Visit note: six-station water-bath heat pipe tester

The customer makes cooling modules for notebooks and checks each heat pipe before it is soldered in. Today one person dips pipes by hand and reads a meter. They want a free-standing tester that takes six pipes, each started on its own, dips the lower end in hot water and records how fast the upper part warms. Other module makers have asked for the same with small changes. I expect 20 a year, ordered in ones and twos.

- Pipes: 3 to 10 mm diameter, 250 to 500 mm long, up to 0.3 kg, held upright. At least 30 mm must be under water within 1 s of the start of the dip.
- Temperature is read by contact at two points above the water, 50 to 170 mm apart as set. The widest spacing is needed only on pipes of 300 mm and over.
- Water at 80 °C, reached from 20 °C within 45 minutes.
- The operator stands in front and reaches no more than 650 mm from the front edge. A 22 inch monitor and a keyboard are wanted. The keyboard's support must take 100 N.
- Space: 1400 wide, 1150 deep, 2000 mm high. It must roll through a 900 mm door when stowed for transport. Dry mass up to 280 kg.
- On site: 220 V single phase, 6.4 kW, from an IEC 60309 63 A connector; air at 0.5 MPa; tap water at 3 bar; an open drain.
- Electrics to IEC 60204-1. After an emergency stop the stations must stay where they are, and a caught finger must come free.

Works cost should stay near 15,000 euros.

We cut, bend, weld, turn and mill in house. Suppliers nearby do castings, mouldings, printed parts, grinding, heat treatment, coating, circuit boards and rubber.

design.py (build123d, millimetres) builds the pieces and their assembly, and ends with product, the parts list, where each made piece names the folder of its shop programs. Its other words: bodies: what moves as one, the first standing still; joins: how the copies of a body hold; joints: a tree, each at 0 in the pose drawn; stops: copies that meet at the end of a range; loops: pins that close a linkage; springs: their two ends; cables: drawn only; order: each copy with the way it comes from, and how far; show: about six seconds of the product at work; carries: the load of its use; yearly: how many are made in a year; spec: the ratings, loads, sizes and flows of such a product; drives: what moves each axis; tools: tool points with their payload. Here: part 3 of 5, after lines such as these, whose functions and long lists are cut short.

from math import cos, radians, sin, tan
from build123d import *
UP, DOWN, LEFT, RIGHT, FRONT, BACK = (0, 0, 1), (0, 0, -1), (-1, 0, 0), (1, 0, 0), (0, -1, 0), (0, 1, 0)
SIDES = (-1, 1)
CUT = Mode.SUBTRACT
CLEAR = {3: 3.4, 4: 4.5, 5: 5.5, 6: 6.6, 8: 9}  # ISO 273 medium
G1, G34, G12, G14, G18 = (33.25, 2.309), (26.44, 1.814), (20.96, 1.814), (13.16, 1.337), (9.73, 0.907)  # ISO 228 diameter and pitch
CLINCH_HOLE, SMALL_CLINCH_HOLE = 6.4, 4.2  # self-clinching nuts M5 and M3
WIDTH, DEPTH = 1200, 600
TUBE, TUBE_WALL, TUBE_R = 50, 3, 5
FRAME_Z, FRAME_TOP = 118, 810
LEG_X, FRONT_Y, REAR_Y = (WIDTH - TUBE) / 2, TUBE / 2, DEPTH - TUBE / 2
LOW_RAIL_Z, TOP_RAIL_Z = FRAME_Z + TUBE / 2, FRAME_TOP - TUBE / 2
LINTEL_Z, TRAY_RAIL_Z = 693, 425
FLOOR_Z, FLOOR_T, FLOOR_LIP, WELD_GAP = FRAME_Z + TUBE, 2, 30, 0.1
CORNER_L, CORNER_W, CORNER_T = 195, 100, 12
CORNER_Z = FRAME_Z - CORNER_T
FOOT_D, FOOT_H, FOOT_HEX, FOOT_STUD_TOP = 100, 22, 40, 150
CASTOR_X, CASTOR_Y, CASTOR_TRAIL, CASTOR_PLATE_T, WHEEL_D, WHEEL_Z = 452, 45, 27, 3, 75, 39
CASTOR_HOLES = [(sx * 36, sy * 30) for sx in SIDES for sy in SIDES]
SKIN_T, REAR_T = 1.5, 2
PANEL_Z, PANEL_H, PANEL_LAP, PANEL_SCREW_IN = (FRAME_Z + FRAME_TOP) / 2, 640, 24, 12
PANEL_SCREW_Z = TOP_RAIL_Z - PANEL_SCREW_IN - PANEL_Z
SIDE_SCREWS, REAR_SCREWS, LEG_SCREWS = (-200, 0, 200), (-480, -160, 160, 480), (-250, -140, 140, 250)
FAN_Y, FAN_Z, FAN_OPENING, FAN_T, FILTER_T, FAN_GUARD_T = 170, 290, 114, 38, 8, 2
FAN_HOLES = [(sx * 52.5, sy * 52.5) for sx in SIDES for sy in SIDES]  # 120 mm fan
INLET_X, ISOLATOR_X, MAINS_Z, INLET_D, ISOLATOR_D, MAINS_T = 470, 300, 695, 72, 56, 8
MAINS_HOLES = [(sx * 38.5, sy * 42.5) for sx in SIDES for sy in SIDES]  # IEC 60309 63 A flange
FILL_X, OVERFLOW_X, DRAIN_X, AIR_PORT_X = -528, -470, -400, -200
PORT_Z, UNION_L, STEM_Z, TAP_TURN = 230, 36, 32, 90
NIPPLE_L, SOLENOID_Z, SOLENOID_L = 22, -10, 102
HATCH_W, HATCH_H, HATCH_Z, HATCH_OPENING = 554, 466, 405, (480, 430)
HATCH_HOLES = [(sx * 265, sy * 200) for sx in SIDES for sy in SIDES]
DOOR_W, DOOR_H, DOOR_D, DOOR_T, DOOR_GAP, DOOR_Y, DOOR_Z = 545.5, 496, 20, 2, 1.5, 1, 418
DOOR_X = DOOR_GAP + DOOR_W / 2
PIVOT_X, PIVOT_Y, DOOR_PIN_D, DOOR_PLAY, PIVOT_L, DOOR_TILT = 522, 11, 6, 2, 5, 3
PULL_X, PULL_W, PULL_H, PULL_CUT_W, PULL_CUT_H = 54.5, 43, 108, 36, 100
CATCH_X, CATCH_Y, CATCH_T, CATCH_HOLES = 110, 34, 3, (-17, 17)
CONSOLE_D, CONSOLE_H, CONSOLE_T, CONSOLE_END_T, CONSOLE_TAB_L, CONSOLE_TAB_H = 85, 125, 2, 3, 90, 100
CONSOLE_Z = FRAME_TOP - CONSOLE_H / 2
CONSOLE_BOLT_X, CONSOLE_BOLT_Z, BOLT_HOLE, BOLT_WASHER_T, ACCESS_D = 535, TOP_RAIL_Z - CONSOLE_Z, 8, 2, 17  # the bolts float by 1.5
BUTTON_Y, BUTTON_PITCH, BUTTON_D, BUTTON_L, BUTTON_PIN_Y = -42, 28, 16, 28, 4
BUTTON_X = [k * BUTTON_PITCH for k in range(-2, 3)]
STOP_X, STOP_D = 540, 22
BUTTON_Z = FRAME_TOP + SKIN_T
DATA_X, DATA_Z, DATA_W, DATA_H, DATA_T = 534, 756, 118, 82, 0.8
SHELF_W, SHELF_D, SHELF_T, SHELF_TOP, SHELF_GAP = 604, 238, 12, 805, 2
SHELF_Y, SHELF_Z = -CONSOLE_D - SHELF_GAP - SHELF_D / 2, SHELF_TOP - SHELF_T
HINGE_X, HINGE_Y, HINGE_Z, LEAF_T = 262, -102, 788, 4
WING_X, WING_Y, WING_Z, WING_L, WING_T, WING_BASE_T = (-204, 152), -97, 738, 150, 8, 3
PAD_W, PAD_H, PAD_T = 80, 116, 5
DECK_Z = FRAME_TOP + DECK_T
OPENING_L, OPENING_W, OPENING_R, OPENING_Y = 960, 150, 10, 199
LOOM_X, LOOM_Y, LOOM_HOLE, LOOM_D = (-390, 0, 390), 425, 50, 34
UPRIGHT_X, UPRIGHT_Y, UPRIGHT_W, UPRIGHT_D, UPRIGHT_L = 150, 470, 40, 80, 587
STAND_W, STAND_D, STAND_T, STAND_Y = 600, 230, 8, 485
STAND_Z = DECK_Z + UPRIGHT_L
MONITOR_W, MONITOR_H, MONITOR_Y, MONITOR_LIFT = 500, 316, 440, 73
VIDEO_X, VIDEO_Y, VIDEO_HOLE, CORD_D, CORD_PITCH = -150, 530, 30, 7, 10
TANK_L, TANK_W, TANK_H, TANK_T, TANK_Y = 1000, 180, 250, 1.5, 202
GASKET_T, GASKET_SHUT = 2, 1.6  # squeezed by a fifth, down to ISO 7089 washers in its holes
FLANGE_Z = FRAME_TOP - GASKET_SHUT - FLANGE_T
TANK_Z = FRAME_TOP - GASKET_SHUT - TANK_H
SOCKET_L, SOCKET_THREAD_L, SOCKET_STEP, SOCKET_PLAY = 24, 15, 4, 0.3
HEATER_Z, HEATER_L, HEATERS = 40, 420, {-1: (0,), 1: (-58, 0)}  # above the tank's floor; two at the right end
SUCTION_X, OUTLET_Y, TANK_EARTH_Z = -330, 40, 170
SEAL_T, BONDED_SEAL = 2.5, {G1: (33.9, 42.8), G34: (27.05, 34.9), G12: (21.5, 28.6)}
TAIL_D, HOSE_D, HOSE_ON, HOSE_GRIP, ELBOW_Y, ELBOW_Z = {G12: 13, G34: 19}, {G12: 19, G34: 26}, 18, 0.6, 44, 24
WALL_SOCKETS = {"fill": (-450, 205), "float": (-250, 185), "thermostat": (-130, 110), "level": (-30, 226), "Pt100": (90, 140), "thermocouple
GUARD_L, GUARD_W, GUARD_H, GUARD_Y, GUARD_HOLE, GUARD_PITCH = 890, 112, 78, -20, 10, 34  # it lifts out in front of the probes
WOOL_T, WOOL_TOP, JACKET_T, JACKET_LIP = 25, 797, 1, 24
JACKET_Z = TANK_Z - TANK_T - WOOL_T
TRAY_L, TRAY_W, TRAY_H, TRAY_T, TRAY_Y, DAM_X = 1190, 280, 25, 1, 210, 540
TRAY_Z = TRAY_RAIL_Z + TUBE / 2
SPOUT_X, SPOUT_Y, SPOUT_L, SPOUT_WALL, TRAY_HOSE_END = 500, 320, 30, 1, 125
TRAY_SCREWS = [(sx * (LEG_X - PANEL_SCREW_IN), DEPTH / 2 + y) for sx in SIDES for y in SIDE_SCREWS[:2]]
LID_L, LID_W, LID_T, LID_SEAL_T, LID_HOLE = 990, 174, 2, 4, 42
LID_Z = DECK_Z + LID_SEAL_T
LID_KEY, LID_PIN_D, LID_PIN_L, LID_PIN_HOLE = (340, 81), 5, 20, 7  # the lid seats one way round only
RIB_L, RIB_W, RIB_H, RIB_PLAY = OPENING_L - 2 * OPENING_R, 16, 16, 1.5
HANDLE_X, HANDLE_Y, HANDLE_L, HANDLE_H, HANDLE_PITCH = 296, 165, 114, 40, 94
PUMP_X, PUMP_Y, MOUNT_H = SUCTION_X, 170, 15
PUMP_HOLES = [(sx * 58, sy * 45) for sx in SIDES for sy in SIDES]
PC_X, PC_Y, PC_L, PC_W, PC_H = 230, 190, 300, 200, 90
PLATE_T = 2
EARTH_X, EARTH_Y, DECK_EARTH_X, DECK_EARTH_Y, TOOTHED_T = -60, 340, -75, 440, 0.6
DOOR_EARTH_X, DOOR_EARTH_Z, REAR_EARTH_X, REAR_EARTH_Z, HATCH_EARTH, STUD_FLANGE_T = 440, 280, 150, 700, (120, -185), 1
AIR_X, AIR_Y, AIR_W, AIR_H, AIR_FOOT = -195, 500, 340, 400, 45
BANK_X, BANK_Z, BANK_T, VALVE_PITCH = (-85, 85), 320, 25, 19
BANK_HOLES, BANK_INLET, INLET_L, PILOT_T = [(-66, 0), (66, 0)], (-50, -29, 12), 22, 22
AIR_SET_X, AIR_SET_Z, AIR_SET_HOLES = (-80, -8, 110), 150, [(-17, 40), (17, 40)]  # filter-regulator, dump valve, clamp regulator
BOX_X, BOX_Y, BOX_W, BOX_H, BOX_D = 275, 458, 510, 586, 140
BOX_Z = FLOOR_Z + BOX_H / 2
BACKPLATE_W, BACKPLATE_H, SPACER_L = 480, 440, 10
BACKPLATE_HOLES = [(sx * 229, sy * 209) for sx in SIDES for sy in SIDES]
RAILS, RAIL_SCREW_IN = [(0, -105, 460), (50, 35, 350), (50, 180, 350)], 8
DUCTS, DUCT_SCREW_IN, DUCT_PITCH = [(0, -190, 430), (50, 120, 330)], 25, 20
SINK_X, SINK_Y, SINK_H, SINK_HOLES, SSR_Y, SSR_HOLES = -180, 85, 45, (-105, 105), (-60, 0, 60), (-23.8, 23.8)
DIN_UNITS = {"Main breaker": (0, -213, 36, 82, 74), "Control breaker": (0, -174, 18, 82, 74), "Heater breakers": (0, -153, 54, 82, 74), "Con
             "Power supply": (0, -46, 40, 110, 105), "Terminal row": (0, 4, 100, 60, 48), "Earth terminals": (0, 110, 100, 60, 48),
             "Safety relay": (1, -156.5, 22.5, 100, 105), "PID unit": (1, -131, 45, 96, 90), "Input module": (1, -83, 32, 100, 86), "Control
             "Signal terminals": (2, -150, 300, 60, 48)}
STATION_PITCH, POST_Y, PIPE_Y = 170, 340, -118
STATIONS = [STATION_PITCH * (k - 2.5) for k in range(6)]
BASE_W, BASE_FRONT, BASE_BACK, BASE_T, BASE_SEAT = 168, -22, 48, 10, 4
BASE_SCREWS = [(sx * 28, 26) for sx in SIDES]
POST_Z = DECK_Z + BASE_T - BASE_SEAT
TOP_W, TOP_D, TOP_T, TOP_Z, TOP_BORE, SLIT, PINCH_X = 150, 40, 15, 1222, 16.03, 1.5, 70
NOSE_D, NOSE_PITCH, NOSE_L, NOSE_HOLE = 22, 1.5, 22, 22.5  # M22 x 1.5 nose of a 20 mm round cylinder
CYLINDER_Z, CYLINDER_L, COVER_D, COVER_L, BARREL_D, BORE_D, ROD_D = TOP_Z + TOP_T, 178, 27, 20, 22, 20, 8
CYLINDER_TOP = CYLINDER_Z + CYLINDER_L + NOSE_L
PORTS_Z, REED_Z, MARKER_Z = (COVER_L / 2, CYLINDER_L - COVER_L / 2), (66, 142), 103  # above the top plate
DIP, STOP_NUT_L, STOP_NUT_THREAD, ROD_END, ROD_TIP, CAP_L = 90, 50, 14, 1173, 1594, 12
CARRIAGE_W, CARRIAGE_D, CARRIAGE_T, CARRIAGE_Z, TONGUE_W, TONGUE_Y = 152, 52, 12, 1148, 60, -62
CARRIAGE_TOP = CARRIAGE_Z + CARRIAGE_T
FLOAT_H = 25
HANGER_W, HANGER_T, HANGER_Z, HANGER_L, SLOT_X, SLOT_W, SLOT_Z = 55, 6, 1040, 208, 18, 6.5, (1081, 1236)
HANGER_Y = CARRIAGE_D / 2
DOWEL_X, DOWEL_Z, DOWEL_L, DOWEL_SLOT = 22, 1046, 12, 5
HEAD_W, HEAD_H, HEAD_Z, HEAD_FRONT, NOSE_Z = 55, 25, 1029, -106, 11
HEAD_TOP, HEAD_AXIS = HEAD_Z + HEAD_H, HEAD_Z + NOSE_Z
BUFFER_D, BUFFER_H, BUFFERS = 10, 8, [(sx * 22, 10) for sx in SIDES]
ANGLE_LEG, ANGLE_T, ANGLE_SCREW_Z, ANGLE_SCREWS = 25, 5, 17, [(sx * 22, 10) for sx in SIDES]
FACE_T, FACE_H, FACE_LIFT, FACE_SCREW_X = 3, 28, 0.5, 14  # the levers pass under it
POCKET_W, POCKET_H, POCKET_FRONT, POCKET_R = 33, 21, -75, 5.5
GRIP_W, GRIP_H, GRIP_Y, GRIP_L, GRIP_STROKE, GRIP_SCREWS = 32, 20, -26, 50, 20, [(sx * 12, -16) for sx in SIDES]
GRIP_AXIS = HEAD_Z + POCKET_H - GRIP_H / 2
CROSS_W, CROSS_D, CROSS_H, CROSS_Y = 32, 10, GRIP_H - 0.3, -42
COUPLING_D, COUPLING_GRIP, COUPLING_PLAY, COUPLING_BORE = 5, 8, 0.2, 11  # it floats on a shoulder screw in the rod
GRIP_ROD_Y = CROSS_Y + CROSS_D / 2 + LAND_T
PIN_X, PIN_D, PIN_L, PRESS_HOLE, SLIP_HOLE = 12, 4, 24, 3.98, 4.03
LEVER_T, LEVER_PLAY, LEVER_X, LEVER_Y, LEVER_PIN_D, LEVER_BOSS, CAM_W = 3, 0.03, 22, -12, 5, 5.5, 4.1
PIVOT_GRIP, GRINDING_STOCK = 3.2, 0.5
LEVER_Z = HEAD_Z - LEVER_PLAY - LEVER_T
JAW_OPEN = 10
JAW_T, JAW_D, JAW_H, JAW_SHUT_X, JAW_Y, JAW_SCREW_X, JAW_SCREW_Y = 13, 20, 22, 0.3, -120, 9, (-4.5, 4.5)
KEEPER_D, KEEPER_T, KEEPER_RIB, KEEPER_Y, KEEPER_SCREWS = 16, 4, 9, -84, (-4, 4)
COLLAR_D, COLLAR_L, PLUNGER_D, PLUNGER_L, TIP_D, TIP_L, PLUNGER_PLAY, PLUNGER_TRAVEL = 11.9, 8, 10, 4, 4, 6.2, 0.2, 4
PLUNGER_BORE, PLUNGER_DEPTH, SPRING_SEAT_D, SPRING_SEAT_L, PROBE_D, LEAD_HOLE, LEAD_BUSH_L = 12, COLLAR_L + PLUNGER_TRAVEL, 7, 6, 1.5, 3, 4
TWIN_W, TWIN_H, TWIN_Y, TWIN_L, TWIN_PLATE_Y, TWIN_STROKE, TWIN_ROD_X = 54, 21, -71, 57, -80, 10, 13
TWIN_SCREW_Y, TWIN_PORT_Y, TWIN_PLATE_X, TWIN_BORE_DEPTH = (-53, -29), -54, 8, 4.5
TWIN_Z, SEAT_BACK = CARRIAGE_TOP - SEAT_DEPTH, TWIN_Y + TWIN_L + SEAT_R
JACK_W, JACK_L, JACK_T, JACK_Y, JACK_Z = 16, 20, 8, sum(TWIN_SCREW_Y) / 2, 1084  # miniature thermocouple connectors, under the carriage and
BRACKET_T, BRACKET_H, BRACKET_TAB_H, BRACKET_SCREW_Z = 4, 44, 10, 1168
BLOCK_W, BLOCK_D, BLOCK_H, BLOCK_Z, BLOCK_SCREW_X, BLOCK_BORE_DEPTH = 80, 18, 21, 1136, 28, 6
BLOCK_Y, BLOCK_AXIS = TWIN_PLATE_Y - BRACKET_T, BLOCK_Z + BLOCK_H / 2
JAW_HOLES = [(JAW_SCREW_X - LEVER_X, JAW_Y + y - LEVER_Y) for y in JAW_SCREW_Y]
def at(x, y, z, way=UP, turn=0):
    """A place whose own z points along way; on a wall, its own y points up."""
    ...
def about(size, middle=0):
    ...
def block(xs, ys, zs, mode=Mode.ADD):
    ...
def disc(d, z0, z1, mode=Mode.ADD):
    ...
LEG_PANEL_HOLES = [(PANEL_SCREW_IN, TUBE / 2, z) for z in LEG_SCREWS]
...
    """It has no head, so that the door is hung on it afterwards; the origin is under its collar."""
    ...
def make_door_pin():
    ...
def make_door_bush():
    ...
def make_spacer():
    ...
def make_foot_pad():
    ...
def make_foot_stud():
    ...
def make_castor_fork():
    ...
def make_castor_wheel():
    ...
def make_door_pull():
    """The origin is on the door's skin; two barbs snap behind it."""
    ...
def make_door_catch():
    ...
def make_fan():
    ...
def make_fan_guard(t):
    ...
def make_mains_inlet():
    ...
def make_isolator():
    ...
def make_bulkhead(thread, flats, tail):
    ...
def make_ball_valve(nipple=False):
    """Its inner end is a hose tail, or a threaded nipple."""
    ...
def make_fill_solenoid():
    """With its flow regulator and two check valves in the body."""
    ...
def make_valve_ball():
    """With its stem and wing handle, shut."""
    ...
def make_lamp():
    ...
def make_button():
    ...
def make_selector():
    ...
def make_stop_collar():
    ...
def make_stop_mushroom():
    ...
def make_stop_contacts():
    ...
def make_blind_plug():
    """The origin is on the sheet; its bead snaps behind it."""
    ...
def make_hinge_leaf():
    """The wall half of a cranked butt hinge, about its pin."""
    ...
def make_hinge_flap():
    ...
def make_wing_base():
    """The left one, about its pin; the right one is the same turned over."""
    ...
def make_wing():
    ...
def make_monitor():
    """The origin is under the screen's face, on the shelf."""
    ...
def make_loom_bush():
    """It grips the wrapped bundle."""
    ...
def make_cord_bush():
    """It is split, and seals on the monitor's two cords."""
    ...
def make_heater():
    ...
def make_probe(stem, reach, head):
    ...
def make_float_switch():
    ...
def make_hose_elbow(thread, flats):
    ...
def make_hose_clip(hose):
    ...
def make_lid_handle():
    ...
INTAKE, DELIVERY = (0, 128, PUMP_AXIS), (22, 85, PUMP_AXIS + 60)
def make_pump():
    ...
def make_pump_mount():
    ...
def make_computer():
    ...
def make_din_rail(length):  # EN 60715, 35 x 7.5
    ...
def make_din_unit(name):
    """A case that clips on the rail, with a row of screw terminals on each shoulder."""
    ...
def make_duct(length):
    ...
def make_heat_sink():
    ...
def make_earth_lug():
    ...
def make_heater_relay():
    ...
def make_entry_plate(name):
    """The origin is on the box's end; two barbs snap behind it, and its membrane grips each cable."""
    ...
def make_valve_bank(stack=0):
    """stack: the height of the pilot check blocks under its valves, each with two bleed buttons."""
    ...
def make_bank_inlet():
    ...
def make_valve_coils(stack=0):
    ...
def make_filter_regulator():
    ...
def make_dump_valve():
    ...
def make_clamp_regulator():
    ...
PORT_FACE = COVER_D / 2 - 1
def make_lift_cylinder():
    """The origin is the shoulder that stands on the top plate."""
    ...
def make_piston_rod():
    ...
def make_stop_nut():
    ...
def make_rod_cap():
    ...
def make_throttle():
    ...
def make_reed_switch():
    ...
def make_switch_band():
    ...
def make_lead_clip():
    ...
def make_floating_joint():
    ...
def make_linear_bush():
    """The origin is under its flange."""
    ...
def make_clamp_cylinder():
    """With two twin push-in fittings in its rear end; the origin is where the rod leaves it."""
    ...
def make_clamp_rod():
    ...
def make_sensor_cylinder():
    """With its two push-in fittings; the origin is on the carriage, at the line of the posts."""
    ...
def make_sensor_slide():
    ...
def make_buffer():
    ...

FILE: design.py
def jack_pins(play, mode):
    """The two flat pins, 8 apart; the wider one keys the plug."""
    for x, width in ((-4, 2.4), (4, 3.2)):
        block(about(width + play, x), (-JACK_L / 2, 1 + play), about(0.8 + play, JACK_T / 2), mode)


def make_couple_socket():
    with BuildPart() as jack:
        block(about(JACK_W), about(JACK_L), (0, JACK_T))
        jack_pins(0.04, CUT)
        disc(CLEAR[3], 0, JACK_T, CUT)
    return jack.part


def make_couple_plug():
    with BuildPart() as jack:
        block(about(JACK_W), about(JACK_L, -JACK_L), (0, JACK_T))
        chamfer(jack.edges().filter_by(Axis.Z).group_by(Axis.Y)[0], 3)
        jack_pins(0, Mode.ADD)
    return jack.part


PROBE_BACK = SPRING_SEAT_L - COLLAR_L


def make_thermocouple():
    """Its bead stands 0.3 proud of the plunger."""
    with BuildPart() as probe:
        disc(PROBE_D, PROBE_BACK, PLUNGER_L + TIP_L + 0.3)
        fillet(probe.edges().sort_by(Axis.Z)[-1], 0.3)
    return probe.part


# ---------------------------------------------------------------- where the copies stand
def row(*places):
    """The same places at each of the six stations."""
    return [Pos(x, POST_Y, 0) * place for x in STATIONS for place in places]


def on(place, points, z=0, way=UP):
    """Places at points of another piece."""
    return [place * at(x, y, z, way) for x, y in points]


def spots(points, z, way=UP):
    return on(Pos(), points, z, way)


def point(place, x=0, y=0, z=0):
    return (place * Pos(x, y, z)).position


def side_rail(sx, z, way, inward):
    """A side rail whose drilled face looks along way, with its holes toward inward."""
    return Plane((sx * LEG_X, DEPTH / 2, z), Vector(inward).cross(Vector(way)), way).location


OVER, ROUND = Rot(0, 180, 0), Rot(0, 0, 180)
CORNERS = [(sx, sy) for sy in SIDES for sx in SIDES]
FEET = [(sx * LEG_X, DEPTH / 2 + sy * (DEPTH / 2 - FRONT_Y)) for sx, sy in CORNERS]
CASTORS = [at(sx * CASTOR_X, DEPTH / 2 + sy * (DEPTH / 2 - CASTOR_Y), CORNER_Z, turn=90 - 90 * sx) for sx, sy in CORNERS]
DOORS = [at(sx * DOOR_X, DOOR_Y, DOOR_Z, BACK, 90 + 90 * sx) for sx in SIDES]
PIVOTS = [(sx * PIVOT_X, PIVOT_Y) for sx in SIDES]
LEFT_WALL, RIGHT_WALL, REAR_WALL = at(-WIDTH / 2, DEPTH / 2, PANEL_Z, LEFT), at(WIDTH / 2, DEPTH / 2, PANEL_Z, RIGHT), at(0, DEPTH, PANEL_Z, BACK)
FAN = LEFT_WALL * Pos(*FAN_AT)
MAINS = [at(x, DEPTH + REAR_T, MAINS_Z, BACK) for x in (INLET_X, ISOLATOR_X)]
BUTTONS = [[(station + x, BUTTON_Y) for station in STATIONS] for x in BUTTON_X]
HINGES = [at(sx * HINGE_X, HINGE_Y, HINGE_Z) for sx in SIDES]
TANK = at(0, TANK_Y, TANK_Z)
BOSSES = [TANK * at(sx * (TANK_L / 2 + TANK_T), y, HEATER_Z, (sx, 0, 0)) for sx in SIDES for y in HEATERS[sx]]
SOCKETS = {name: TANK * at(x, TANK_W / 2 + TANK_T, z, BACK) for name, (x, z) in WALL_SOCKETS.items()}
SOCKETS |= {name: TANK * at(x, OUTLET_Y, -TANK_T, DOWN) for name, x in (("drain", DRAIN_X), ("suction", SUCTION_X))}
OVERFLOW = TANK * at(OVERFLOW_X, OUTLET_Y, -TANK_T, DOWN)
SEATED, PLUGGED = Pos(0, 0, SOCKET_L), Pos(0, 0, SOCKET_L + SEAL_T)
ELBOWS = {name: SOCKETS[name] * PLUGGED * ROUND for name in ("fill", "return", "drain", "suction")} | {"overflow": OVERFLOW * PLUGGED * ROUND}
UNIONS = {name: at(x, DEPTH + REAR_T, PORT_Z, BACK) for name, x in (("fill", FILL_X), ("drain", DRAIN_X), ("air", AIR_PORT_X), ("overflow", OVERFLOW_X))}
TAPS = ("fill", "drain")
SOLENOID = UNIONS["fill"] * at(0, 0, SOLENOID_Z, DOWN, 180)
SPOUT = at(SPOUT_X, SPOUT_Y, TRAY_Z + TRAY_T, DOWN)
HATCH = REAR_WALL * Pos(*HATCH_AT, REAR_T)
LID = at(0, OPENING_Y, LID_Z)
PUMP = at(PUMP_X, PUMP_Y, FLOOR_Z + MOUNT_H)
# The tips of the two tails that each hose is pushed on
FAR_TAILS = {"fill": SOLENOID * Pos(0, 0, SOLENOID_L), "return": PUMP * at(*DELIVERY), "suction": PUMP * at(*INTAKE, BACK),
             **{name: UNIONS[name] * at(0, 0, -UNION_L, DOWN) for name in ("drain", "overflow")}}
TAILS = {name: [elbow * at(0, ELBOW_Y, ELBOW_Z, BACK), FAR_TAILS[name]] for name, elbow in ELBOWS.items()}
CLIPS = [tip * Pos(0, 0, -HOSE_ON / 2) for tips in TAILS.values() for tip in tips]
STUDS = [*[at(sx * DOOR_EARTH_X, DOOR_Y + DOOR_T, DOOR_EARTH_Z, BACK, 90 + 90 * sx) for sx in SIDES], at(REAR_EARTH_X, DEPTH, REAR_EARTH_Z, FRONT, -90),
         HATCH * at(*HATCH_EARTH, 0, DOWN), TANK * at(-TANK_L / 2 - TANK_T, 0, TANK_EARTH_Z, LEFT, -90)]
EARTHS = [at(EARTH_X, EARTH_Y, FLOOR_Z, turn=90), at(DECK_EARTH_X, DECK_EARTH_Y, FRAME_TOP, DOWN, -90), *[stud * Pos(0, 0, STUD_FLANGE_T) for stud in STUDS]]
LUGS = [place * Pos(0, 0, TOOTHED_T) for place in EARTHS]
PC = at(PC_X, PC_Y, FLOOR_Z)
AIR = at(AIR_X, AIR_Y, FLOOR_Z)
BANKS = [AIR * at(x, 0, BANK_Z, FRONT) for x in BANK_X]
AIR_SETS = [AIR * at(x, 0, AIR_SET_Z, FRONT) for x in AIR_SET_X]
BOX = at(BOX_X, BOX_Y, BOX_Z, BACK)
BOX_ENDS = [BOX * at(-sx * (BOX_W / 2 - PLATE_T), 0, PLATE_T, (-sx, 0, 0)) for sx in SIDES]
ENTRY_PLATES = {name: BOX_ENDS[0] * Pos(*spot, PLATE_T) for name, spot in ENTRY_AT.items()}
BACKPLATE = BOX * Pos(0, HATCH_Z - BOX_Z, PLATE_T + SPACER_L)
PANEL = BACKPLATE * Pos(0, 0, PLATE_T)
DIN = {name: PANEL * Pos(RAILS[rail][0] + left, RAILS[rail][1]) for name, (rail, left, *_) in DIN_UNITS.items()}
RELAYS = on(PANEL, [(SINK_X, SINK_Y + y) for y in SSR_Y], SINK_H)
MONITOR = at(0, MONITOR_Y, STAND_Z + STAND_T)
LIFT = at(0, 0, CYLINDER_Z)
THROTTLES = [LIFT * at(0, -PORT_FACE, z, FRONT, turn) for z, turn in zip(PORTS_Z, (60, -50))]
LEVERS = [at(sx * LEVER_X, LEVER_Y, LEVER_Z + LEVER_T / 2, turn=sx * JAW_OPEN) * Rot(0, 90 - 90 * sx, 0) for sx in SIDES]
PLUNGERS = [at(0, HEAD_FRONT, HEAD_AXIS, FRONT), at(0, BLOCK_Y - PLUNGER_DEPTH, BLOCK_AXIS, FRONT)]
FACE, BRACKET, SENSOR = at(0, HEAD_FRONT, HEAD_AXIS, FRONT), at(0, TWIN_PLATE_Y, BLOCK_AXIS, FRONT), at(0, BLOCK_Y, BLOCK_AXIS, FRONT)
KEEPER_Z = LEVER_Z - LEVER_PLAY - KEEPER_T
INWARD = [1, -1] * (len(STATIONS) // 2)  # the side on which each station's leads go to their trunk
JACKS = [Pos(x, POST_Y, 0) * place for x, side in zip(STATIONS, INWARD) for place in (at(0, HANGER_Y + HANGER_T, JACK_Z, BACK), at(0, JACK_Y, CARRIAGE_Z, DOWN, -90 * side))]
STOP_NUT_Z = CYLINDER_TOP + DIP
CONSOLE_BOLTS = [(sx * x, CONSOLE_Z + sz * CONSOLE_BOLT_Z) for sx in SIDES for x, sz in ((LEG_X, -1), (CONSOLE_BOLT_X, 1))]
CATCHES = [at(sx * CATCH_X, CATCH_Y, DOOR_Z + sz * (DOOR_H / 2 + DOOR_PLAY)) * Rot(0, 90 + 90 * sz, 0) for sz in SIDES for sx in SIDES]
CLINCHED = {"Floor": [at(x, DEPTH / 2 - y, FLOOR_Z - FLOOR_T, DOWN) for x, y, _ in FLOOR_NUTS],
            "Console": [at(x, y + CONSOLE_T, CONSOLE_Z + z, BACK) for x, y, z in CONSOLE_HINGE_NUTS],
            "Console end": [at(x, -CONSOLE_END_T, z, FRONT) for x, z in CONSOLE_BOLTS],
            "Rear panel": [REAR_WALL * at(*p, DOWN) for p in REAR_NUTS],
            "Valve plate": [AIR * at(x, PLATE_T, z, BACK) for x, _, z in AIR_NUTS],
            "Splash box": on(BOX, BOX_NUTS, 0, DOWN),
            "Backplate": on(BACKPLATE, BACKPLATE_NUTS, 0, DOWN)}

PLACES = {
    "Front leg": spots(FEET[:2], PANEL_Z),
    "Rear leg": [at(*FEET[2], PANEL_Z), at(*FEET[3], PANEL_Z) * OVER],

    "Door rail": [at(0, FRONT_Y, LOW_RAIL_Z), at(0, FRONT_Y, LINTEL_Z) * OVER],
    "Top front rail": [at(0, FRONT_Y, TOP_RAIL_Z)],
    "Top rear rail": [at(0, REAR_Y, TOP_RAIL_Z)],
    "Low rear rail": [at(0, REAR_Y, LOW_RAIL_Z)],
    "Side rail": [p for sx in SIDES for p in (side_rail(sx, LOW_RAIL_Z, (sx, 0, 0), UP), side_rail(sx, TRAY_RAIL_Z, UP, (-sx, 0, 0)), side_rail(sx, TOP_RAIL_Z, (sx, 0, 0), DOWN))],
    "Corner plate": [Pos(sx * WIDTH / 2, DEPTH / 2 * (1 + sy), CORNER_Z + CORNER_T / 2) * Rot(90 + 90 * sy, 90 - 90 * sx, 0) for sx, sy in CORNERS],
    "Floor": [at(0, DEPTH / 2, FLOOR_Z, DOWN)],
    "Foot pad": spots(FEET, 0),
    "Foot stud": spots(FEET, 0),
    "Foot nut": spots(FEET, FOOT_HEX),
    "Foot lock nut": spots(FEET, CORNER_Z, DOWN),
    "Castor fork": CASTORS,
    "Castor wheel": [c * at(CASTOR_TRAIL, 0, WHEEL_Z - CORNER_Z, FRONT) for c in CASTORS],
    "Castor screw": [p for c in CASTORS for p in on(c, CASTOR_HOLES, -CASTOR_PLATE_T, DOWN)],
    "Left panel": [LEFT_WALL],
    "Right panel": [RIGHT_WALL],
    "Rear panel": [REAR_WALL],
    "Panel screw": [p for wall, xs, t in ((LEFT_WALL, SIDE_SCREWS, SKIN_T), (RIGHT_WALL, SIDE_SCREWS, SKIN_T), (REAR_WALL, REAR_SCREWS, REAR_T))
                    for p in on(wall, [(x, sz * PANEL_SCREW_Z) for x in xs for sz in SIDES], t)] + on(REAR_WALL, REAR_LEG_SCREWS, REAR_T),
    "Rim seal": [at(BOX_X, DEPTH, FLOOR_Z + PLATE_T, FRONT)],
    "Fan": [FAN],
    "Fan filter": [FAN * Pos(0, 0, SKIN_T)],
    "Fan guard": [FAN * at(0, 0, -FAN_T, DOWN)],
    "Fan screw": on(FAN, FAN_HOLES, SKIN_T + FILTER_T),
    "Fan nut": on(FAN, FAN_HOLES, -FAN_T - FAN_GUARD_T, DOWN),
    "Mains inlet": MAINS[:1],
    "Isolator": MAINS[1:],
    "Mains screw": [p for unit in MAINS for p in on(unit, MAINS_HOLES, MAINS_T)],
    "Fill valve": [UNIONS["fill"]],
    "Fill ball": [UNIONS["fill"]],
    "Fill solenoid": [SOLENOID],
    "Ball valve": [UNIONS["drain"]],
    "Valve ball": [UNIONS["drain"]],
    "Air bulkhead": [UNIONS["air"]],
    "Overflow bulkhead": [UNIONS["overflow"]],
    "Bulkhead nut": [UNIONS[name] * at(0, 0, -REAR_T, DOWN) for name in (*TAPS, "air")],
    "Overflow nut": [UNIONS["overflow"] * at(0, 0, -REAR_T, DOWN)],
    "Rear hatch": [HATCH],
    "Hatch screw": on(HATCH, HATCH_HOLES, SKIN_T),
    "Door": DOORS,
    "Door pull": [at(sx * PULL_X, DOOR_Y, DOOR_Z, FRONT) for sx in SIDES],
    "Door pivot": spots(PIVOTS, LINTEL_Z - TUBE / 2, DOWN),
    "Door bush": spots(PIVOTS, FLOOR_Z),
    "Door pin": spots(PIVOTS, FLOOR_Z + DOOR_PLAY + DOOR_T),
    "Door catch": CATCHES,
    "Catch screw": [p for catch in CATCHES for p in on(catch, [(x, 0) for x in CATCH_HOLES], CATCH_T)],

    "Console": [at(0, 0, CONSOLE_Z)],
    "Console end": [at(-WIDTH / 2, 0, CONSOLE_Z) * OVER, at(WIDTH / 2, 0, CONSOLE_Z)],
    "Wing pad": [at(x, CONSOLE_T + PAD_T - CONSOLE_D, CONSOLE_Z, FRONT) for x in PAD_X],
    "Console washer": [at(x, TUBE_WALL, z, BACK) for x, z in CONSOLE_BOLTS],
    "Console screw": [at(x, TUBE_WALL + BOLT_WASHER_T, z, BACK) for x, z in CONSOLE_BOLTS],
    "Blind plug": spots(HAND_HOLES, FRAME_TOP - CONSOLE_H, DOWN),
    "Button plate": spots(BUTTONS[2], FRAME_TOP),
    "Plate nut": spots(CONSOLE_PLATE_NUTS, FRAME_TOP - CONSOLE_T, DOWN),
    "Plate screw": spots(CONSOLE_PLATE_NUTS, BUTTON_Z),
    "Data plate": [at(DATA_X, -CONSOLE_D, DATA_Z, FRONT)],
    "Pass lamp": spots(BUTTONS[0], BUTTON_Z),
    "Fail lamp": spots(BUTTONS[1], BUTTON_Z),
    "Start button": spots(BUTTONS[2], BUTTON_Z),
    "Release button": spots(BUTTONS[3], BUTTON_Z),
    "Abort button": spots(BUTTONS[4], BUTTON_Z),
    "Selector switch": [at(-STOP_X, BUTTON_Y, FRAME_TOP)],
    "Button nut": spots(sum(BUTTONS, []), FRAME_TOP, DOWN) + [at(-STOP_X, BUTTON_Y, FRAME_TOP - CONSOLE_T, DOWN)],
    "Button board": spots(BUTTONS[2], BUTTON_Z - BUTTON_L, DOWN),
    "Stop collar": [at(STOP_X, BUTTON_Y, FRAME_TOP)],
    "Stop mushroom": [at(STOP_X, BUTTON_Y, FRAME_TOP)],
    "Stop contacts": [at(STOP_X, BUTTON_Y, FRAME_TOP - CONSOLE_T)],
    "Keyboard shelf": [at(0, SHELF_Y, SHELF_Z)],
    "Hinge leaf": HINGES,
    "Hinge flap": HINGES,
    "Leaf screw": [at(x, y - LEAF_T, CONSOLE_Z + z, FRONT) for x, y, z in CONSOLE_HINGE_NUTS],
    "Shelf screw": on(at(0, SHELF_Y, 0), SHELF_SCREWS, SHELF_TOP),
    "Wing base": [at(WING_X[0], WING_Y, WING_Z), at(WING_X[1], WING_Y, WING_Z) * OVER],
    "Wing": spots([(x, WING_Y) for x in WING_X], WING_Z),
    "Wing screw": [at(x, y - WING_BASE_T, CONSOLE_Z + z, FRONT) for x, y, z in CONSOLE_WING_HOLES],

    "Deck": [at(0, 0, FRAME_TOP)],
    "Deck screw": spots(DECK_SCREWS, DECK_Z),
    "Loom bush": spots([(x, LOOM_Y) for x in LOOM_X], DECK_Z),
    "Cord bush": [at(VIDEO_X, VIDEO_Y, z) for z in (DECK_Z, STAND_Z + STAND_T)],
    "Upright": spots([(sx * UPRIGHT_X, UPRIGHT_Y) for sx in SIDES], DECK_Z),
    "Upright screw": spots(UPRIGHT_SCREWS, FRAME_TOP, DOWN),
    "Monitor shelf": [at(0, 0, STAND_Z)],
    "Stand screw": spots(UPRIGHT_SCREWS, STAND_Z + STAND_T),
    "Monitor": [MONITOR],

    "Tank shell": [TANK],
    "Tank front": [TANK * at(0, -TANK_W / 2, 0, FRONT)],
    "Left tank end": [TANK * at(-TANK_L / 2, 0, 0, LEFT)],
    "Right tank end": [TANK * at(TANK_L / 2, 0, 0, RIGHT)],
    "Tank flange": [at(0, TANK_Y, FLANGE_Z)],
    "Tank gasket": [at(0, TANK_Y, FRAME_TOP - (GASKET_SHUT + GASKET_T) / 2)],
    "Stop washer": spots(DECK_TANK_HOLES, FRAME_TOP - GASKET_SHUT),
    "Tank screw": spots(DECK_TANK_HOLES, DECK_Z),
    "Heater boss": BOSSES,
    "Socket": list(SOCKETS.values()),
    "Overflow socket": [OVERFLOW],
    "Standpipe": [TANK * Pos(OVERFLOW_X, OUTLET_Y)],
    "Return tube": [TANK * Pos(WALL_SOCKETS["return"][0], TANK_W / 2, WALL_SOCKETS["return"][1])],
    "Heater cover": [TANK * at(0, GUARD_Y, GUARD_H, DOWN)],
    "Floor wool": [TANK * at(0, 0, -TANK_T, DOWN)],
    "Front wool": [TANK * at(0, -TANK_W / 2 - TANK_T, 0, FRONT)],
    "Rear wool": [TANK * at(0, TANK_W / 2 + TANK_T, 0, BACK)],
    "Left wool": [TANK * at(-TANK_L / 2 - TANK_T, 0, 0, LEFT)],
    "Right wool": [TANK * at(TANK_L / 2 + TANK_T, 0, 0, RIGHT)],
    "Jacket": [at(0, TANK_Y, JACKET_Z)],
    "Jacket front": [at(0, TANK_Y, JACKET_Z)],
    "Jacket screw": spots(DECK_JACKET_TAPS, FRAME_TOP - JACKET_T, DOWN),
    "Heater": [boss * PLUGGED for boss in BOSSES],
    "Float switch": [SOCKETS["float"] * PLUGGED],
    "Level switch": [SOCKETS["level"] * PLUGGED],
    "Thermostat": [SOCKETS["thermostat"] * PLUGGED],
    "Bath Pt100": [SOCKETS["Pt100"] * PLUGGED],
    "Bath thermocouple": [SOCKETS["thermocouple"] * PLUGGED],
    "Hose elbow": list(ELBOWS.values())[:-1],
    "Overflow elbow": [ELBOWS["overflow"]],
    "Heater seal": [boss * SEATED for boss in BOSSES],
    "Socket seal": [place * SEATED for place in SOCKETS.values()],
    "Overflow seal": [OVERFLOW * SEATED],
    **{f"{name.title()} hose": [Pos(point(tips[0], z=-HOSE_ON))] for name, tips in TAILS.items()},
    "Hose clip": CLIPS[:-2] + [SPOUT * Pos(0, 0, SPOUT_L - HOSE_ON / 2)],
    "Overflow clip": CLIPS[-2:],
    "Drip tray": [at(0, TRAY_Y, TRAY_Z)],
    "Tray dam": [at(sx * DAM_X, TRAY_Y, TRAY_Z + TRAY_T, (sx, 0, 0)) for sx in SIDES],
    "Tray screw": spots(TRAY_SCREWS, TRAY_Z + TRAY_T),
    "Tray spout": [SPOUT],
    "Tray hose": [SPOUT * Pos(0, 0, SPOUT_L - HOSE_ON)],
    "Lid seal": [at(0, OPENING_Y, DECK_Z)],
    "Lid": [LID],
    "Lid pin": on(LID, [LID_KEY], 0, DOWN),
    "Lid rib": [LID * at(0, sy * (OPENING_W / 2 - RIB_PLAY), 0, DOWN, 90 + 90 * sy) for sy in SIDES],
    "Lid handle": spots([(sx * HANDLE_X, HANDLE_Y) for sx in SIDES], LID_Z + LID_T),
    "Handle screw": on(LID, HANDLE_SCREWS, 0, DOWN),
    "Pump mount": on(PUMP, PUMP_HOLES, -MOUNT_H),
    "Pump": [PUMP],
    "Pump screw": on(PUMP, PUMP_HOLES, 3),

    "Computer": [PC],
    "Valve plate": [AIR],
    "Splash box": [BOX],
    "Left box end": BOX_ENDS[:1],
    "Right box end": BOX_ENDS[1:],
    "Floor screw": spots(FLOOR_HOLES[len(PUMP_HOLES):], FLOOR_Z + PLATE_T),
    "Earth lug": LUGS,
    "Toothed washer": EARTHS,
    "Earth screw": [lug * Pos(0, 0, PLATE_T) for lug in LUGS[:2]],
    "Earth stud": STUDS,
    "Earth nut": [lug * Pos(0, 0, PLATE_T) for lug in LUGS[2:]],
    "Clinch nut": sum(CLINCHED.values(), []),
    "Lift bank": BANKS[:1],
    "Lift coils": BANKS[:1],
    "Clamp bank": BANKS[1:],
    "Clamp coils": BANKS[1:],
    "Bank inlet": [bank * at(*BANK_INLET, FRONT) for bank in BANKS],
    "Bank screw": [p for bank in BANKS for p in on(bank, BANK_HOLES, BANK_T)],
    "Filter regulator": AIR_SETS[:1],
    "Dump valve": AIR_SETS[1:2],
    "Clamp regulator": AIR_SETS[2:],
    "Regulator screw": [p for unit in AIR_SETS for p in on(unit, AIR_SET_HOLES, PLATE_T)],
    **{name: [place] for name, place in ENTRY_PLATES.items()},
    "Spacer": on(BOX, BOX_NUTS, PLATE_T),
    "Backplate": [BACKPLATE],
    "Backplate screw": on(PANEL, BACKPLATE_HOLES),
    "Power rail": [PANEL * Pos(*RAILS[0][:2])],
    "DIN rail": on(PANEL, [rail[:2] for rail in RAILS[1:]]),
    "Mains duct": [PANEL * Pos(*DUCTS[0][:2])],
    "Wire duct": [PANEL * Pos(*DUCTS[1][:2])],
    "Heat sink": [PANEL * Pos(SINK_X, SINK_Y)],
    "Rail screw": on(PANEL, DIN_SCREWS, 1) + on(PANEL, DUCT_SCREWS + SINK_SCREWS, PLATE_T),
    "Heater relay": RELAYS,
    "Relay screw": [p for relay in RELAYS for p in on(relay, [(x, 0) for x in SSR_HOLES], 4)],
    **{name: [place] for name, place in DIN.items()},
    "Input module": on(DIN["Input module"], [(0, 0), (DIN_UNITS["Input module"][2] + 1, 0)]),

    "Base plate": row(at(0, 0, DECK_Z)),
    "Base screw": row(*spots(BASE_SCREWS, DECK_Z + BASE_T)),
    "Post": row(*spots(POSTS, POST_Z)),
    "Post screw": row(*spots(POSTS, DECK_Z, DOWN)),
    "Top plate": row(at(0, 0, TOP_Z)),
    "Pinch screw": row(*[at(sx * PINCH_X, -TOP_D / 2, TOP_Z + TOP_T / 2, FRONT) for sx in SIDES]),
    "Lift cylinder": row(LIFT),
    "Piston rod": row(LIFT),
    "Nose nut": row(at(0, 0, TOP_Z, DOWN)),
    "Nut cover": row(LIFT * Pos(0, 0, CYLINDER_L)),
    "Throttle": row(*THROTTLES),
    "Reed switch": row(*[LIFT * Pos(0, 0, z) for z in REED_Z]),
    "Switch band": row(*[LIFT * Pos(0, 0, z) for z in REED_Z]),
    "Lead clip": row(LIFT * Pos(0, 0, MARKER_Z)),
    "Stop nut": row(at(0, 0, STOP_NUT_Z)),
    "Lock nut": row(at(0, 0, CARRIAGE_TOP + FLOAT_H), at(0, 0, STOP_NUT_Z + STOP_NUT_L)),
    "Rod cap": row(at(0, 0, ROD_TIP + 2 - CAP_L)),
    "Floating joint": row(at(0, 0, CARRIAGE_TOP)),
    "Carriage": row(at(0, 0, CARRIAGE_Z)),
    "Linear bush": row(*spots(POSTS, CARRIAGE_TOP)),
    "Bush screw": row(*spots(BUSH_SCREWS, CARRIAGE_TOP + 2)),
    "Hanger": row(at(0, HANGER_Y, HANGER_Z, BACK)),
    "Hanger washer": row(*[at(x, y + HANGER_T, CARRIAGE_Z + z, BACK) for x, y, z in CARRIAGE_REAR_TAPS]),
    "Hanger screw": row(*[at(x, y + HANGER_T + 1, CARRIAGE_Z + z, BACK) for x, y, z in CARRIAGE_REAR_TAPS]),
    "Head angle": row(at(0, HANGER_Y, HEAD_TOP) * ROUND),
    "Angle screw": row(*spots(ANGLE_SCREWS, HEAD_TOP + ANGLE_T)),
    "Head screw": row(*[at(x, HANGER_Y - ANGLE_T, HANGER_Z + z, FRONT) for x, z in HANGER_TAPS]),
    "Clamp body": row(at(0, 0, HEAD_Z)),
    "Head dowel": row(*[at(x, y + HANGER_T, HEAD_Z + z, FRONT) for x, y, z in DOWEL_HOLES]),
    "Head buffer": row(*spots(BUFFERS, HEAD_Z, DOWN)),
    "Face plate": row(FACE),
    "Face screw": row(*on(FACE, FACE_SCREWS, FACE_T)),
    "Coned plunger": row(PLUNGERS[0]),
    "Plunger": row(PLUNGERS[1]),
    "Thermocouple": row(*PLUNGERS),
    "Plunger spring": row(*[p * Pos(0, 0, -PLUNGER_DEPTH) for p in PLUNGERS]),
    "Lead bush": row(at(0, POCKET_FRONT, HEAD_AXIS, FRONT), BRACKET),
    "Couple socket": JACKS,
    "Couple plug": JACKS,
    "Socket screw": [jack * Pos(0, 0, JACK_T) for jack in JACKS],
    "Clamp cylinder": row(at(0, GRIP_Y, GRIP_AXIS)),
    "Clamp rod": row(at(0, GRIP_Y, GRIP_AXIS)),
    "Cylinder screw": row(*spots(GRIP_SCREWS, HEAD_TOP)),
    "Crosshead": row(at(0, CROSS_Y, GRIP_AXIS)),
    "Crosshead screw": row(at(0, GRIP_ROD_Y, GRIP_AXIS, FRONT)),
    "Cam pin": row(*spots([(sx * PIN_X, CROSS_Y) for sx in SIDES], GRIP_AXIS + CROSS_H / 2 - PIN_L)),
    "Lever": row(*LEVERS),
    "Lever pivot": row(*spots(LEVER_PIVOTS, HEAD_Z, DOWN)),
    "Keeper": row(at(0, KEEPER_Y, KEEPER_Z)),
    "Keeper screw": row(*spots(KEEPER_TAPS, KEEPER_Z, DOWN)),
    "Jaw": row(*[lever * Pos(JAW_SHUT_X - LEVER_X, JAW_Y - LEVER_Y, sx * (LEVER_T + JAW_H) / 2) for sx, lever in zip(SIDES, LEVERS)]),
    "Jaw screw": row(*[p for sx, lever in zip(SIDES, LEVERS) for p in on(lever, JAW_HOLES, sx * (LEVER_T / 2 + JAW_H), (0, 0, sx))]),
    "Sensor cylinder": row(at(0, 0, TWIN_Z)),
    "Sensor slide": row(at(0, 0, TWIN_Z)),
    "Slide screw": row(*spots([(0, y) for y in TWIN_SCREW_Y], TWIN_Z + TWIN_H - TWIN_BORE_DEPTH)),
    "Sensor bracket": row(BRACKET),
    "Bracket screw": row(*on(BRACKET, BRACKET_SCREWS, BRACKET_T)),
    "Sensor block": row(SENSOR),
    "Block screw": row(*on(SENSOR, BLOCK_SCREWS, BLOCK_D - BLOCK_BORE_DEPTH)),
}
# Rivet nuts: size, then the rail, which of its copies, the holes and the way that they look
RIVETED = {5: [("Door rail", (1, 2), RAIL_CATCH_HOLES, UP), ("Top rear rail", (1,), RAIL_PANEL_HOLES[1], BACK), ("Low rear rail", (1,), RAIL_PANEL_HOLES[-1], BACK),
               ("Rear leg", (1, 2), LEG_PANEL_HOLES, BACK), ("Side rail", range(1, 7), RAIL_SIDE_HOLES, UP)],
           6: [("Door rail", (2,), RAIL_PIVOT_HOLES, UP), ("Top front rail", (1,), RAIL_DECK_HOLES, UP), ("Top rear rail", (1,), RAIL_DECK_HOLES, UP)]}
RIVETS = {f"Rivet nut M{size}": [(f"{rail}-{k}", PLACES[rail][k - 1] * at(*hole, way)) for rail, numbers, holes, way in rows for k in numbers for hole in holes] for size, rows in RIVETED.items()}
PLACES |= {name: [place for _, place in nuts] for name, nuts in RIVETS.items()}

SCREWS = {
    "Castor screw": ("ISO4762", 8, 14), "Panel screw": ("ISO7380", 5, 12), "Fan screw": ("ISO4762", 4, 55), "Mains screw": ("ISO7380", 5, 16), "Catch screw": ("ISO7380", 5, 16),
    "Console screw": ("ISO4762", 5, 12), "Plate screw": ("ISO7380", 3, 6), "Leaf screw": ("ISO7380", 5, 10), "Shelf screw": ("ISO10642", 4, 16), "Wing screw": ("ISO7380", 5, 12),
    "Deck screw": ("ISO10642", 6, 30), "Upright screw": ("ISO4762", 8, 35), "Stand screw": ("ISO10642", 8, 25),
    "Tank screw": ("ISO7380", 6, 25), "Jacket screw": ("ISO7380", 5, 8), "Tray screw": ("ISO7380", 5, 12), "Handle screw": ("ISO7380", 6, 12), "Pump screw": ("ISO7380", 5, 8),
    "Floor screw": ("ISO7380", 5, 8), "Earth screw": ("ISO7380", 5, 8), "Bank screw": ("ISO4762", 5, 30), "Regulator screw": ("ISO7380", 5, 8), "Backplate screw": ("ISO7380", 5, 8),
    "Rail screw": ("ISO7380", 5, 8), "Relay screw": ("ISO4762", 4, 10), "Hatch screw": ("ISO7380", 5, 8),
    "Base screw": ("ISO10642", 8, 25), "Post screw": ("ISO10642", 8, 25), "Pinch screw": ("ISO4762", 5, 30), "Bush screw": ("ISO4762", 4, 10), "Hanger screw": ("ISO4762", 5, 16),
    "Angle screw": ("ISO4762", 4, 12), "Head screw": ("ISO4762", 4, 12), "Face screw": ("ISO10642", 3, 8), "Cylinder screw": ("ISO10642", 4, 12),
    "Keeper screw": ("ISO7380", 3, 12), "Jaw screw": ("ISO7380", 3, 25), "Slide screw": ("ISO4762", 4, 25), "Bracket screw": ("ISO4762", 4, 10), "Block screw": ("ISO4762", 4, 16),
    "Socket screw": ("ISO7380", 3, 12),
}


def make_hose(name):
    """As it lies, about its end at the tank; its bore is a little smaller than the tails."""
    start, end = (point(tip, z=-HOSE_ON) for tip in TAILS[name])
    thread, radius = (G34, 80) if name == "overflow" else (G12, 60)
    lying = TRAY_Z + TRAY_T + HOSE_D[G12] / 2  # the return hose lies in the drip tray
    corners = {"fill": [start - (0, 0, 90), (end.X, 420, 480), (end.X, 420, end.Z)], "suction": [(start.X, 388, start.Z), (start.X, 388, end.Z)],
               "return": [start - (0, 0, 70), (start.X, 335, 560), (start.X, 335, lying), (-50, 335, lying), (-160, 335, 505), (-240, 378, 505), (-240, 378, 380), (end.X, end.Y, 380)]}
    run = [Vector(p) - start for p in (start, *corners.get(name, [(start.X, 440, start.Z), (start.X, 440, end.Z)]), end)]
    with BuildPart() as hose:
        with BuildLine():
            FilletPolyline(*run, radius=radius)
        with BuildSketch(Plane(run[0], z_dir=run[1])):
            Circle(HOSE_D[thread] / 2)
            Circle((TAIL_D[thread] - HOSE_GRIP) / 2, mode=CUT)
        sweep()
    return hose.part


def make_tray_hose():
    """It leads what leaks out under the machine."""
    length = TRAY_Z + TRAY_T - SPOUT_L + HOSE_ON - TRAY_HOSE_END
    with BuildPart() as hose:
        disc(HOSE_D[G12], 0, length)
        disc(TAIL_D[G12] - HOSE_GRIP, 0, length, CUT)
    return hose.part


def copies(name, piece=None):
    piece = piece or make_screw(*SCREWS[name])
    return [place * piece for place in PLACES[name]]


if __name__ == "__main__":
    assembly = Compound(children=[
        *copies("Front leg", make_front_leg()),  # Front leg
        *copies("Rear leg", make_rear_leg()),  # Rear leg
        *copies("Door rail", make_door_rail()),  # Door rail
        *copies("Top front rail", make_top_front_rail()),  # Top front rail
        *copies("Top rear rail", make_top_rear_rail()),  # Top rear rail
        *copies("Low rear rail", make_low_rear_rail()),  # Low rear rail
        *copies("Side rail", make_side_rail()),  # Side rail
        *copies("Corner plate", make_corner_plate()),  # Corner plate
        *copies("Floor", make_floor()),  # Floor
        *copies("Foot pad", make_foot_pad()),  # Foot pad
        *copies("Foot stud", make_foot_stud()),  # Foot stud
        *copies("Foot nut", make_nut(16, 24, 14.8)),  # Foot nut
        *copies("Foot lock nut", make_nut(16, 24, 8)),  # Foot lock nut
        *copies("Castor fork", make_castor_fork()),  # Castor fork
        *copies("Castor wheel", make_castor_wheel()),  # Castor wheel
        *copies("Castor screw"),  # Castor screw
        *copies("Left panel", make_left_panel()),  # Left panel
        *copies("Right panel", make_right_panel()),  # Right panel
        *copies("Rear panel", make_rear_panel()),  # Rear panel
        *copies("Panel screw"),  # Panel screw
        *copies("Rim seal", make_rim_seal()),  # Rim seal
        *copies("Fan", make_fan()),  # Fan

        *copies("Fan filter", make_fan_guard(FILTER_T)),  # Fan filter
        *copies("Fan guard", make_fan_guard(FAN_GUARD_T)),  # Fan guard
        *copies("Fan screw"),  # Fan screw
        *copies("Fan nut", make_nut(4, 7, 5)),  # Fan nut
        *copies("Mains inlet", make_mains_inlet()),  # Mains inlet
        *copies("Isolator", make_isolator()),  # Isolator
        *copies("Mains screw"),  # Mains screw
        *copies("Fill valve", make_ball_valve(nipple=True)),  # Fill valve
        *copies("Fill ball", make_valve_ball()),  # Fill ball
        *copies("Fill solenoid", make_fill_solenoid()),  # Fill solenoid
        *copies("Ball valve", make_ball_valve()),  # Ball valve
        *copies("Valve ball", make_valve_ball()),  # Valve ball
        *copies("Air bulkhead", make_bulkhead(G12, 27, 11)),  # Air bulkhead
        *copies("Overflow bulkhead", make_bulkhead(G34, 32, TAIL_D[G34])),  # Overflow bulkhead
        *copies("Bulkhead nut", make_nut(G12[0], 27, 6)),  # Bulkhead nut
        *copies("Overflow nut", make_nut(G34[0], 32, 6)),  # Overflow nut
        *copies("Rear hatch", make_rear_hatch()),  # Rear hatch
        *copies("Hatch screw"),  # Hatch screw
        *copies("Door", make_door()),  # Door
        *copies("Door pull", make_door_pull()),  # Door pull
        *copies("Door pivot", make_door_pivot()),  # Door pivot
        *copies("Door bush", make_door_bush()),  # Door bush
        *copies("Door pin", make_door_pin()),  # Door pin
        *copies("Door catch", make_door_catch()),  # Door catch
        *copies("Catch screw"),  # Catch screw
        *copies("Console", make_console()),  # Console
        *copies("Console end", make_console_end()),  # Console end
        *copies("Wing pad", make_wing_pad()),  # Wing pad
        *copies("Console screw"),  # Console screw
        *copies("Console washer", make_washer(5.3, 15, BOLT_WASHER_T)),  # Console washer
        *copies("Blind plug", make_blind_plug()),  # Blind plug
        *copies("Button plate", make_button_plate()),  # Button plate
        *copies("Plate nut", make_clinch_nut(3, SMALL_CLINCH_HOLE, 6.3, 1.5)),  # Plate nut
        *copies("Plate screw"),  # Plate screw
        *copies("Data plate", make_data_plate()),  # Data plate
        *copies("Pass lamp", make_lamp()),  # Pass lamp
        *copies("Fail lamp", make_lamp()),  # Fail lamp
        *copies("Start button", make_button()),  # Start button
        *copies("Release button", make_button()),  # Release button
        *copies("Abort button", make_button()),  # Abort button
        *copies("Selector switch", make_selector()),  # Selector switch
        *copies("Button nut", make_nut(BUTTON_D, 19, 4)),  # Button nut
        *copies("Button board", make_button_board()),  # Button board
        *copies("Stop collar", make_stop_collar()),  # Stop collar
        *copies("Stop mushroom", make_stop_mushroom()),  # Stop mushroom
        *copies("Stop contacts", make_stop_contacts()),  # Stop contacts
        *copies("Keyboard shelf", make_keyboard_shelf()),  # Keyboard shelf
        *copies("Hinge leaf", make_hinge_leaf()),  # Hinge leaf
        *copies("Hinge flap", make_hinge_flap()),  # Hinge flap
        *copies("Leaf screw"),  # Leaf screw
        *copies("Shelf screw"),  # Shelf screw
        *copies("Wing base", make_wing_base()),  # Wing base
        *copies("Wing", make_wing()),  # Wing
        *copies("Wing screw"),  # Wing screw
        *copies("Deck", make_deck()),  # Deck
        *copies("Deck screw"),  # Deck screw
        *copies("Loom bush", make_loom_bush()),  # Loom bush
        *copies("Cord bush", make_cord_bush()),  # Cord bush
        *copies("Upright", make_upright()),  # Upright
        *copies("Upright screw"),  # Upright screw
        *copies("Monitor shelf", make_monitor_shelf()),  # Monitor shelf
        *copies("Stand screw"),  # Stand screw
        *copies("Monitor", make_monitor()),  # Monitor
        *copies("Tank shell", make_tank_shell()),  # Tank shell
        *copies("Tank front", make_tank_front()),  # Tank front
        *copies("Left tank end", make_left_tank_end()),  # Left tank end
        *copies("Right tank end", make_right_tank_end()),  # Right tank end
        *copies("Tank flange", make_tank_flange()),  # Tank flange
        *copies("Tank gasket", make_tank_gasket()),  # Tank gasket
        *copies("Stop washer", make_washer(6.4, 12, GASKET_SHUT)),  # Stop washer
        *copies("Tank screw"),  # Tank screw
        *copies("Heater boss", make_heater_boss()),  # Heater boss
        *copies("Socket", make_socket()),  # Socket
        *copies("Overflow socket", make_overflow_socket()),  # Overflow socket
        *copies("Standpipe", make_standpipe()),  # Standpipe
        *copies("Return tube", make_return_tube()),  # Return tube
        *copies("Heater cover", make_heater_cover()),  # Heater cover
        *copies("Floor wool", make_floor_wool()),  # Floor wool
        *copies("Front wool", make_front_wool()),  # Front wool
        *copies("Rear wool", make_rear_wool()),  # Rear wool
        *copies("Left wool", make_left_wool()),  # Left wool
        *copies("Right wool", make_right_wool()),  # Right wool
        *copies("Jacket", make_jacket()),  # Jacket
        *copies("Jacket front", make_jacket_front()),  # Jacket front
        *copies("Jacket screw"),  # Jacket screw
        *copies("Heater", make_heater()),  # Heater
        *copies("Float switch", make_float_switch()),  # Float switch
        *copies("Level switch", make_float_switch()),  # Level switch
        *copies("Thermostat", make_probe(8, 45, 34)),  # Thermostat
        *copies("Bath Pt100", make_probe(6, 50, 16)),  # Bath Pt100
        *copies("Bath thermocouple", make_probe(3, 50, 12)),  # Bath thermocouple
        *copies("Hose elbow", make_hose_elbow(G12, 27)),  # Hose elbow
        *copies("Overflow elbow", make_hose_elbow(G34, 32)),  # Overflow elbow
        *copies("Heater seal", make_washer(*BONDED_SEAL[G1], SEAL_T)),  # Heater seal
        *copies("Socket seal", make_washer(*BONDED_SEAL[G12], SEAL_T)),  # Socket seal
        *copies("Overflow seal", make_washer(*BONDED_SEAL[G34], SEAL_T)),  # Overflow seal
        *copies("Fill hose", make_hose("fill")),  # Fill hose
        *copies("Return hose", make_hose("return")),  # Return hose
        *copies("Drain hose", make_hose("drain")),  # Drain hose
        *copies("Suction hose", make_hose("suction")),  # Suction hose
        *copies("Overflow hose", make_hose("overflow")),  # Overflow hose
        *copies("Hose clip", make_hose_clip(HOSE_D[G12])),  # Hose clip
        *copies("Overflow clip", make_hose_clip(HOSE_D[G34])),  # Overflow clip
        *copies("Drip tray", make_drip_tray()),  # Drip tray
        *copies("Tray dam", make_tray_dam()),  # Tray dam
        *copies("Tray screw"),  # Tray screw
        *copies("Tray spout", make_tray_spout()),  # Tray spout
        *copies("Tray hose", make_tray_hose()),  # Tray hose
        *copies("Lid seal", make_lid_seal()),  # Lid seal
        *copies("Lid", make_lid()),  # Lid
        *copies("Lid pin", make_lid_pin()),  # Lid pin
        *copies("Lid rib", make_lid_rib()),  # Lid rib
        *copies("Lid handle", make_lid_handle()),  # Lid handle
        *copies("Handle screw"),  # Handle screw
        *copies("Pump mount", make_pump_mount()),  # Pump mount
        *copies("Pump", make_pump()),  # Pump
        *copies("Pump screw"),  # Pump screw
        *copies("Computer", make_computer()),  # Computer
        *copies("Valve plate", make_valve_plate()),  # Valve plate
        *copies("Splash box", make_splash_box()),  # Splash box
        *copies("Left box end", make_left_box_end()),  # Left box end
        *copies("Right box end", make_right_box_end()),  # Right box end
        *copies("Floor screw"),  # Floor screw
        *copies("Earth lug", make_earth_lug()),  # Earth lug
        *copies("Toothed washer", make_washer(5.3, 10, TOOTHED_T)),  # Toothed washer
        *copies("Earth screw"),  # Earth screw
        *copies("Earth stud", make_earth_stud()),  # Earth stud
        *copies("Earth nut", make_nut(5, 8, 4.7)),  # Earth nut
        *copies("Clinch nut", make_clinch_nut(5, CLINCH_HOLE, 8.7, 2)),  # Clinch nut
        *copies("Lift bank", make_valve_bank(PILOT_T)),  # Lift bank
        *copies("Lift coils", make_valve_coils(PILOT_T)),  # Lift coils
        *copies("Clamp bank", make_valve_bank()),  # Clamp bank
        *copies("Clamp coils", make_valve_coils()),  # Clamp coils
        *copies("Bank inlet", make_bank_inlet()),  # Bank inlet
        *copies("Bank screw"),  # Bank screw
        *copies("Filter regulator", make_filter_regulator()),  # Filter regulator
        *copies("Dump valve", make_dump_valve()),  # Dump valve
        *copies("Clamp regulator", make_clamp_regulator()),  # Clamp regulator
        *copies("Regulator screw"),  # Regulator screw
        *copies("Cord entry", make_entry_plate("Cord entry")),  # Cord entry
        *copies("Lead entry", make_entry_plate("Lead entry")),  # Lead entry
        *copies("Signal entry", make_entry_plate("Signal entry")),  # Signal entry
        *copies("Spacer", make_spacer()),  # Spacer
        *copies("Backplate", make_backplate()),  # Backplate
        *copies("Backplate screw"),  # Backplate screw
        *copies("Power rail", make_din_rail(RAILS[0][2])),  # Power rail
        *copies("DIN rail", make_din_rail(RAILS[1][2])),  # DIN rail
        *copies("Mains duct", make_duct(DUCTS[0][2])),  # Mains duct
        *copies("Wire duct", make_duct(DUCTS[1][2])),  # Wire duct
        *copies("Heat sink", make_heat_sink()),  # Heat sink
        *copies("Rail screw"),  # Rail screw
        *copies("Heater relay", make_heater_relay()),  # Heater relay
        *copies("Relay screw"),  # Relay screw
        *copies("Safety relay", make_din_unit("Safety relay")),  # Safety relay
        *copies("PID unit", make_din_unit("PID unit")),  # PID unit
        *copies("Input module", make_din_unit("Input module")),  # Input module
        *copies("Controller", make_din_unit("Controller")),  # Controller
        *copies("Main breaker", make_din_unit("Main breaker")),  # Main breaker
        *copies("Control breaker", make_din_unit("Control breaker")),  # Control breaker
        *copies("Heater breakers", make_din_unit("Heater breakers")),  # Heater breakers
        *copies("Contactor", make_din_unit("Contactor")),  # Contactor
        *copies("Power supply", make_din_unit("Power supply")),  # Power supply
        *copies("Terminal row", make_din_unit("Terminal row")),  # Terminal row
        *copies("Earth terminals", make_din_unit("Earth terminals")),  # Earth terminals
        *copies("Signal terminals", make_din_unit("Signal terminals")),  # Signal terminals
        *copies("Base plate", make_base_plate()),  # Base plate
        *copies("Base screw"),  # Base screw
        *copies("Post", make_post()),  # Post
        *copies("Post screw"),  # Post screw
        *copies("Top plate", make_top_plate()),  # Top plate
        *copies("Pinch screw"),  # Pinch screw
        *copies("Lift cylinder", make_lift_cylinder()),  # Lift cylinder
        *copies("Piston rod", make_piston_rod()),  # Piston rod
        *copies("Nose nut", make_nut(NOSE_D, 29, 6)),  # Nose nut
        *copies("Nut cover", make_nut_cover()),  # Nut cover
        *copies("Throttle", make_throttle()),  # Throttle
        *copies("Reed switch", make_reed_switch()),  # Reed switch
        *copies("Switch band", make_switch_band()),  # Switch band
        *copies("Lead clip", make_lead_clip()),  # Lead clip
        *copies("Stop nut", make_stop_nut()),  # Stop nut
        *copies("Lock nut", make_nut(8, 13, 4)),  # Lock nut
        *copies("Rod cap", make_rod_cap()),  # Rod cap
        *copies("Floating joint", make_floating_joint()),  # Floating joint
        *copies("Carriage", make_carriage()),  # Carriage
        *copies("Linear bush", make_linear_bush()),  # Linear bush
        *copies("Bush screw"),  # Bush screw
        *copies("Hanger", make_hanger()),  # Hanger
        *copies("Hanger washer", make_washer(5.3, 10, 1)),  # Hanger washer
        *copies("Hanger screw"),  # Hanger screw
        *copies("Head angle", make_head_angle()),  # Head angle
        *copies("Angle screw"),  # Angle screw
        *copies("Head screw"),  # Head screw
        *copies("Clamp body", make_clamp_body()),  # Clamp body
        *copies("Head dowel", make_dowel(DOWEL_L)),  # Head dowel
        *copies("Head buffer", make_buffer()),  # Head buffer
        *copies("Face plate", make_face_plate()),  # Face plate
        *copies("Face screw"),  # Face screw
        *copies("Coned plunger", make_coned_plunger()),  # Coned plunger
        *copies("Plunger", make_plunger()),  # Plunger
        *copies("Thermocouple", make_thermocouple()),  # Thermocouple
        *copies("Plunger spring", make_plunger_spring()),  # Plunger spring
        *copies("Lead bush", make_washer(1.8, LEAD_HOLE - 0.1, LEAD_BUSH_L)),  # Lead bush
        *copies("Couple socket", make_couple_socket()),  # Couple socket
        *copies("Couple plug", make_couple_plug()),  # Couple plug
        *copies("Socket screw"),  # Socket screw
        *copies("Clamp cylinder", make_clamp_cylinder()),  # Clamp cylinder
        *copies("Clamp rod", make_clamp_rod()),  # Clamp rod
        *copies("Cylinder screw"),  # Cylinder screw
        *copies("Crosshead", make_crosshead()),  # Crosshead
        *copies("Crosshead screw", make_shoulder_screw(COUPLING_D, COUPLING_GRIP, 4, 7)),  # Crosshead screw
        *copies("Cam pin", make_dowel(PIN_L)),  # Cam pin
        *copies("Lever", make_lever()),  # Lever
        *copies("Lever pivot", make_shoulder_screw(LEVER_PIN_D, PIVOT_GRIP, 4, 7)),  # Lever pivot
        *copies("Keeper", make_keeper()),  # Keeper
        *copies("Keeper screw"),  # Keeper screw
        *copies("Jaw", make_jaw()),  # Jaw
        *copies("Jaw screw"),  # Jaw screw
        *copies("Sensor cylinder", make_sensor_cylinder()),  # Sensor cylinder
        *copies("Sensor slide", make_sensor_slide()),  # Sensor slide
        *copies("Slide screw"),  # Slide screw
        *copies("Sensor bracket", make_sensor_bracket()),  # Sensor bracket
        *copies("Bracket screw"),  # Bracket screw
        *copies("Sensor block", make_sensor_block()),  # Sensor block
        *copies("Block screw"),  # Block screw
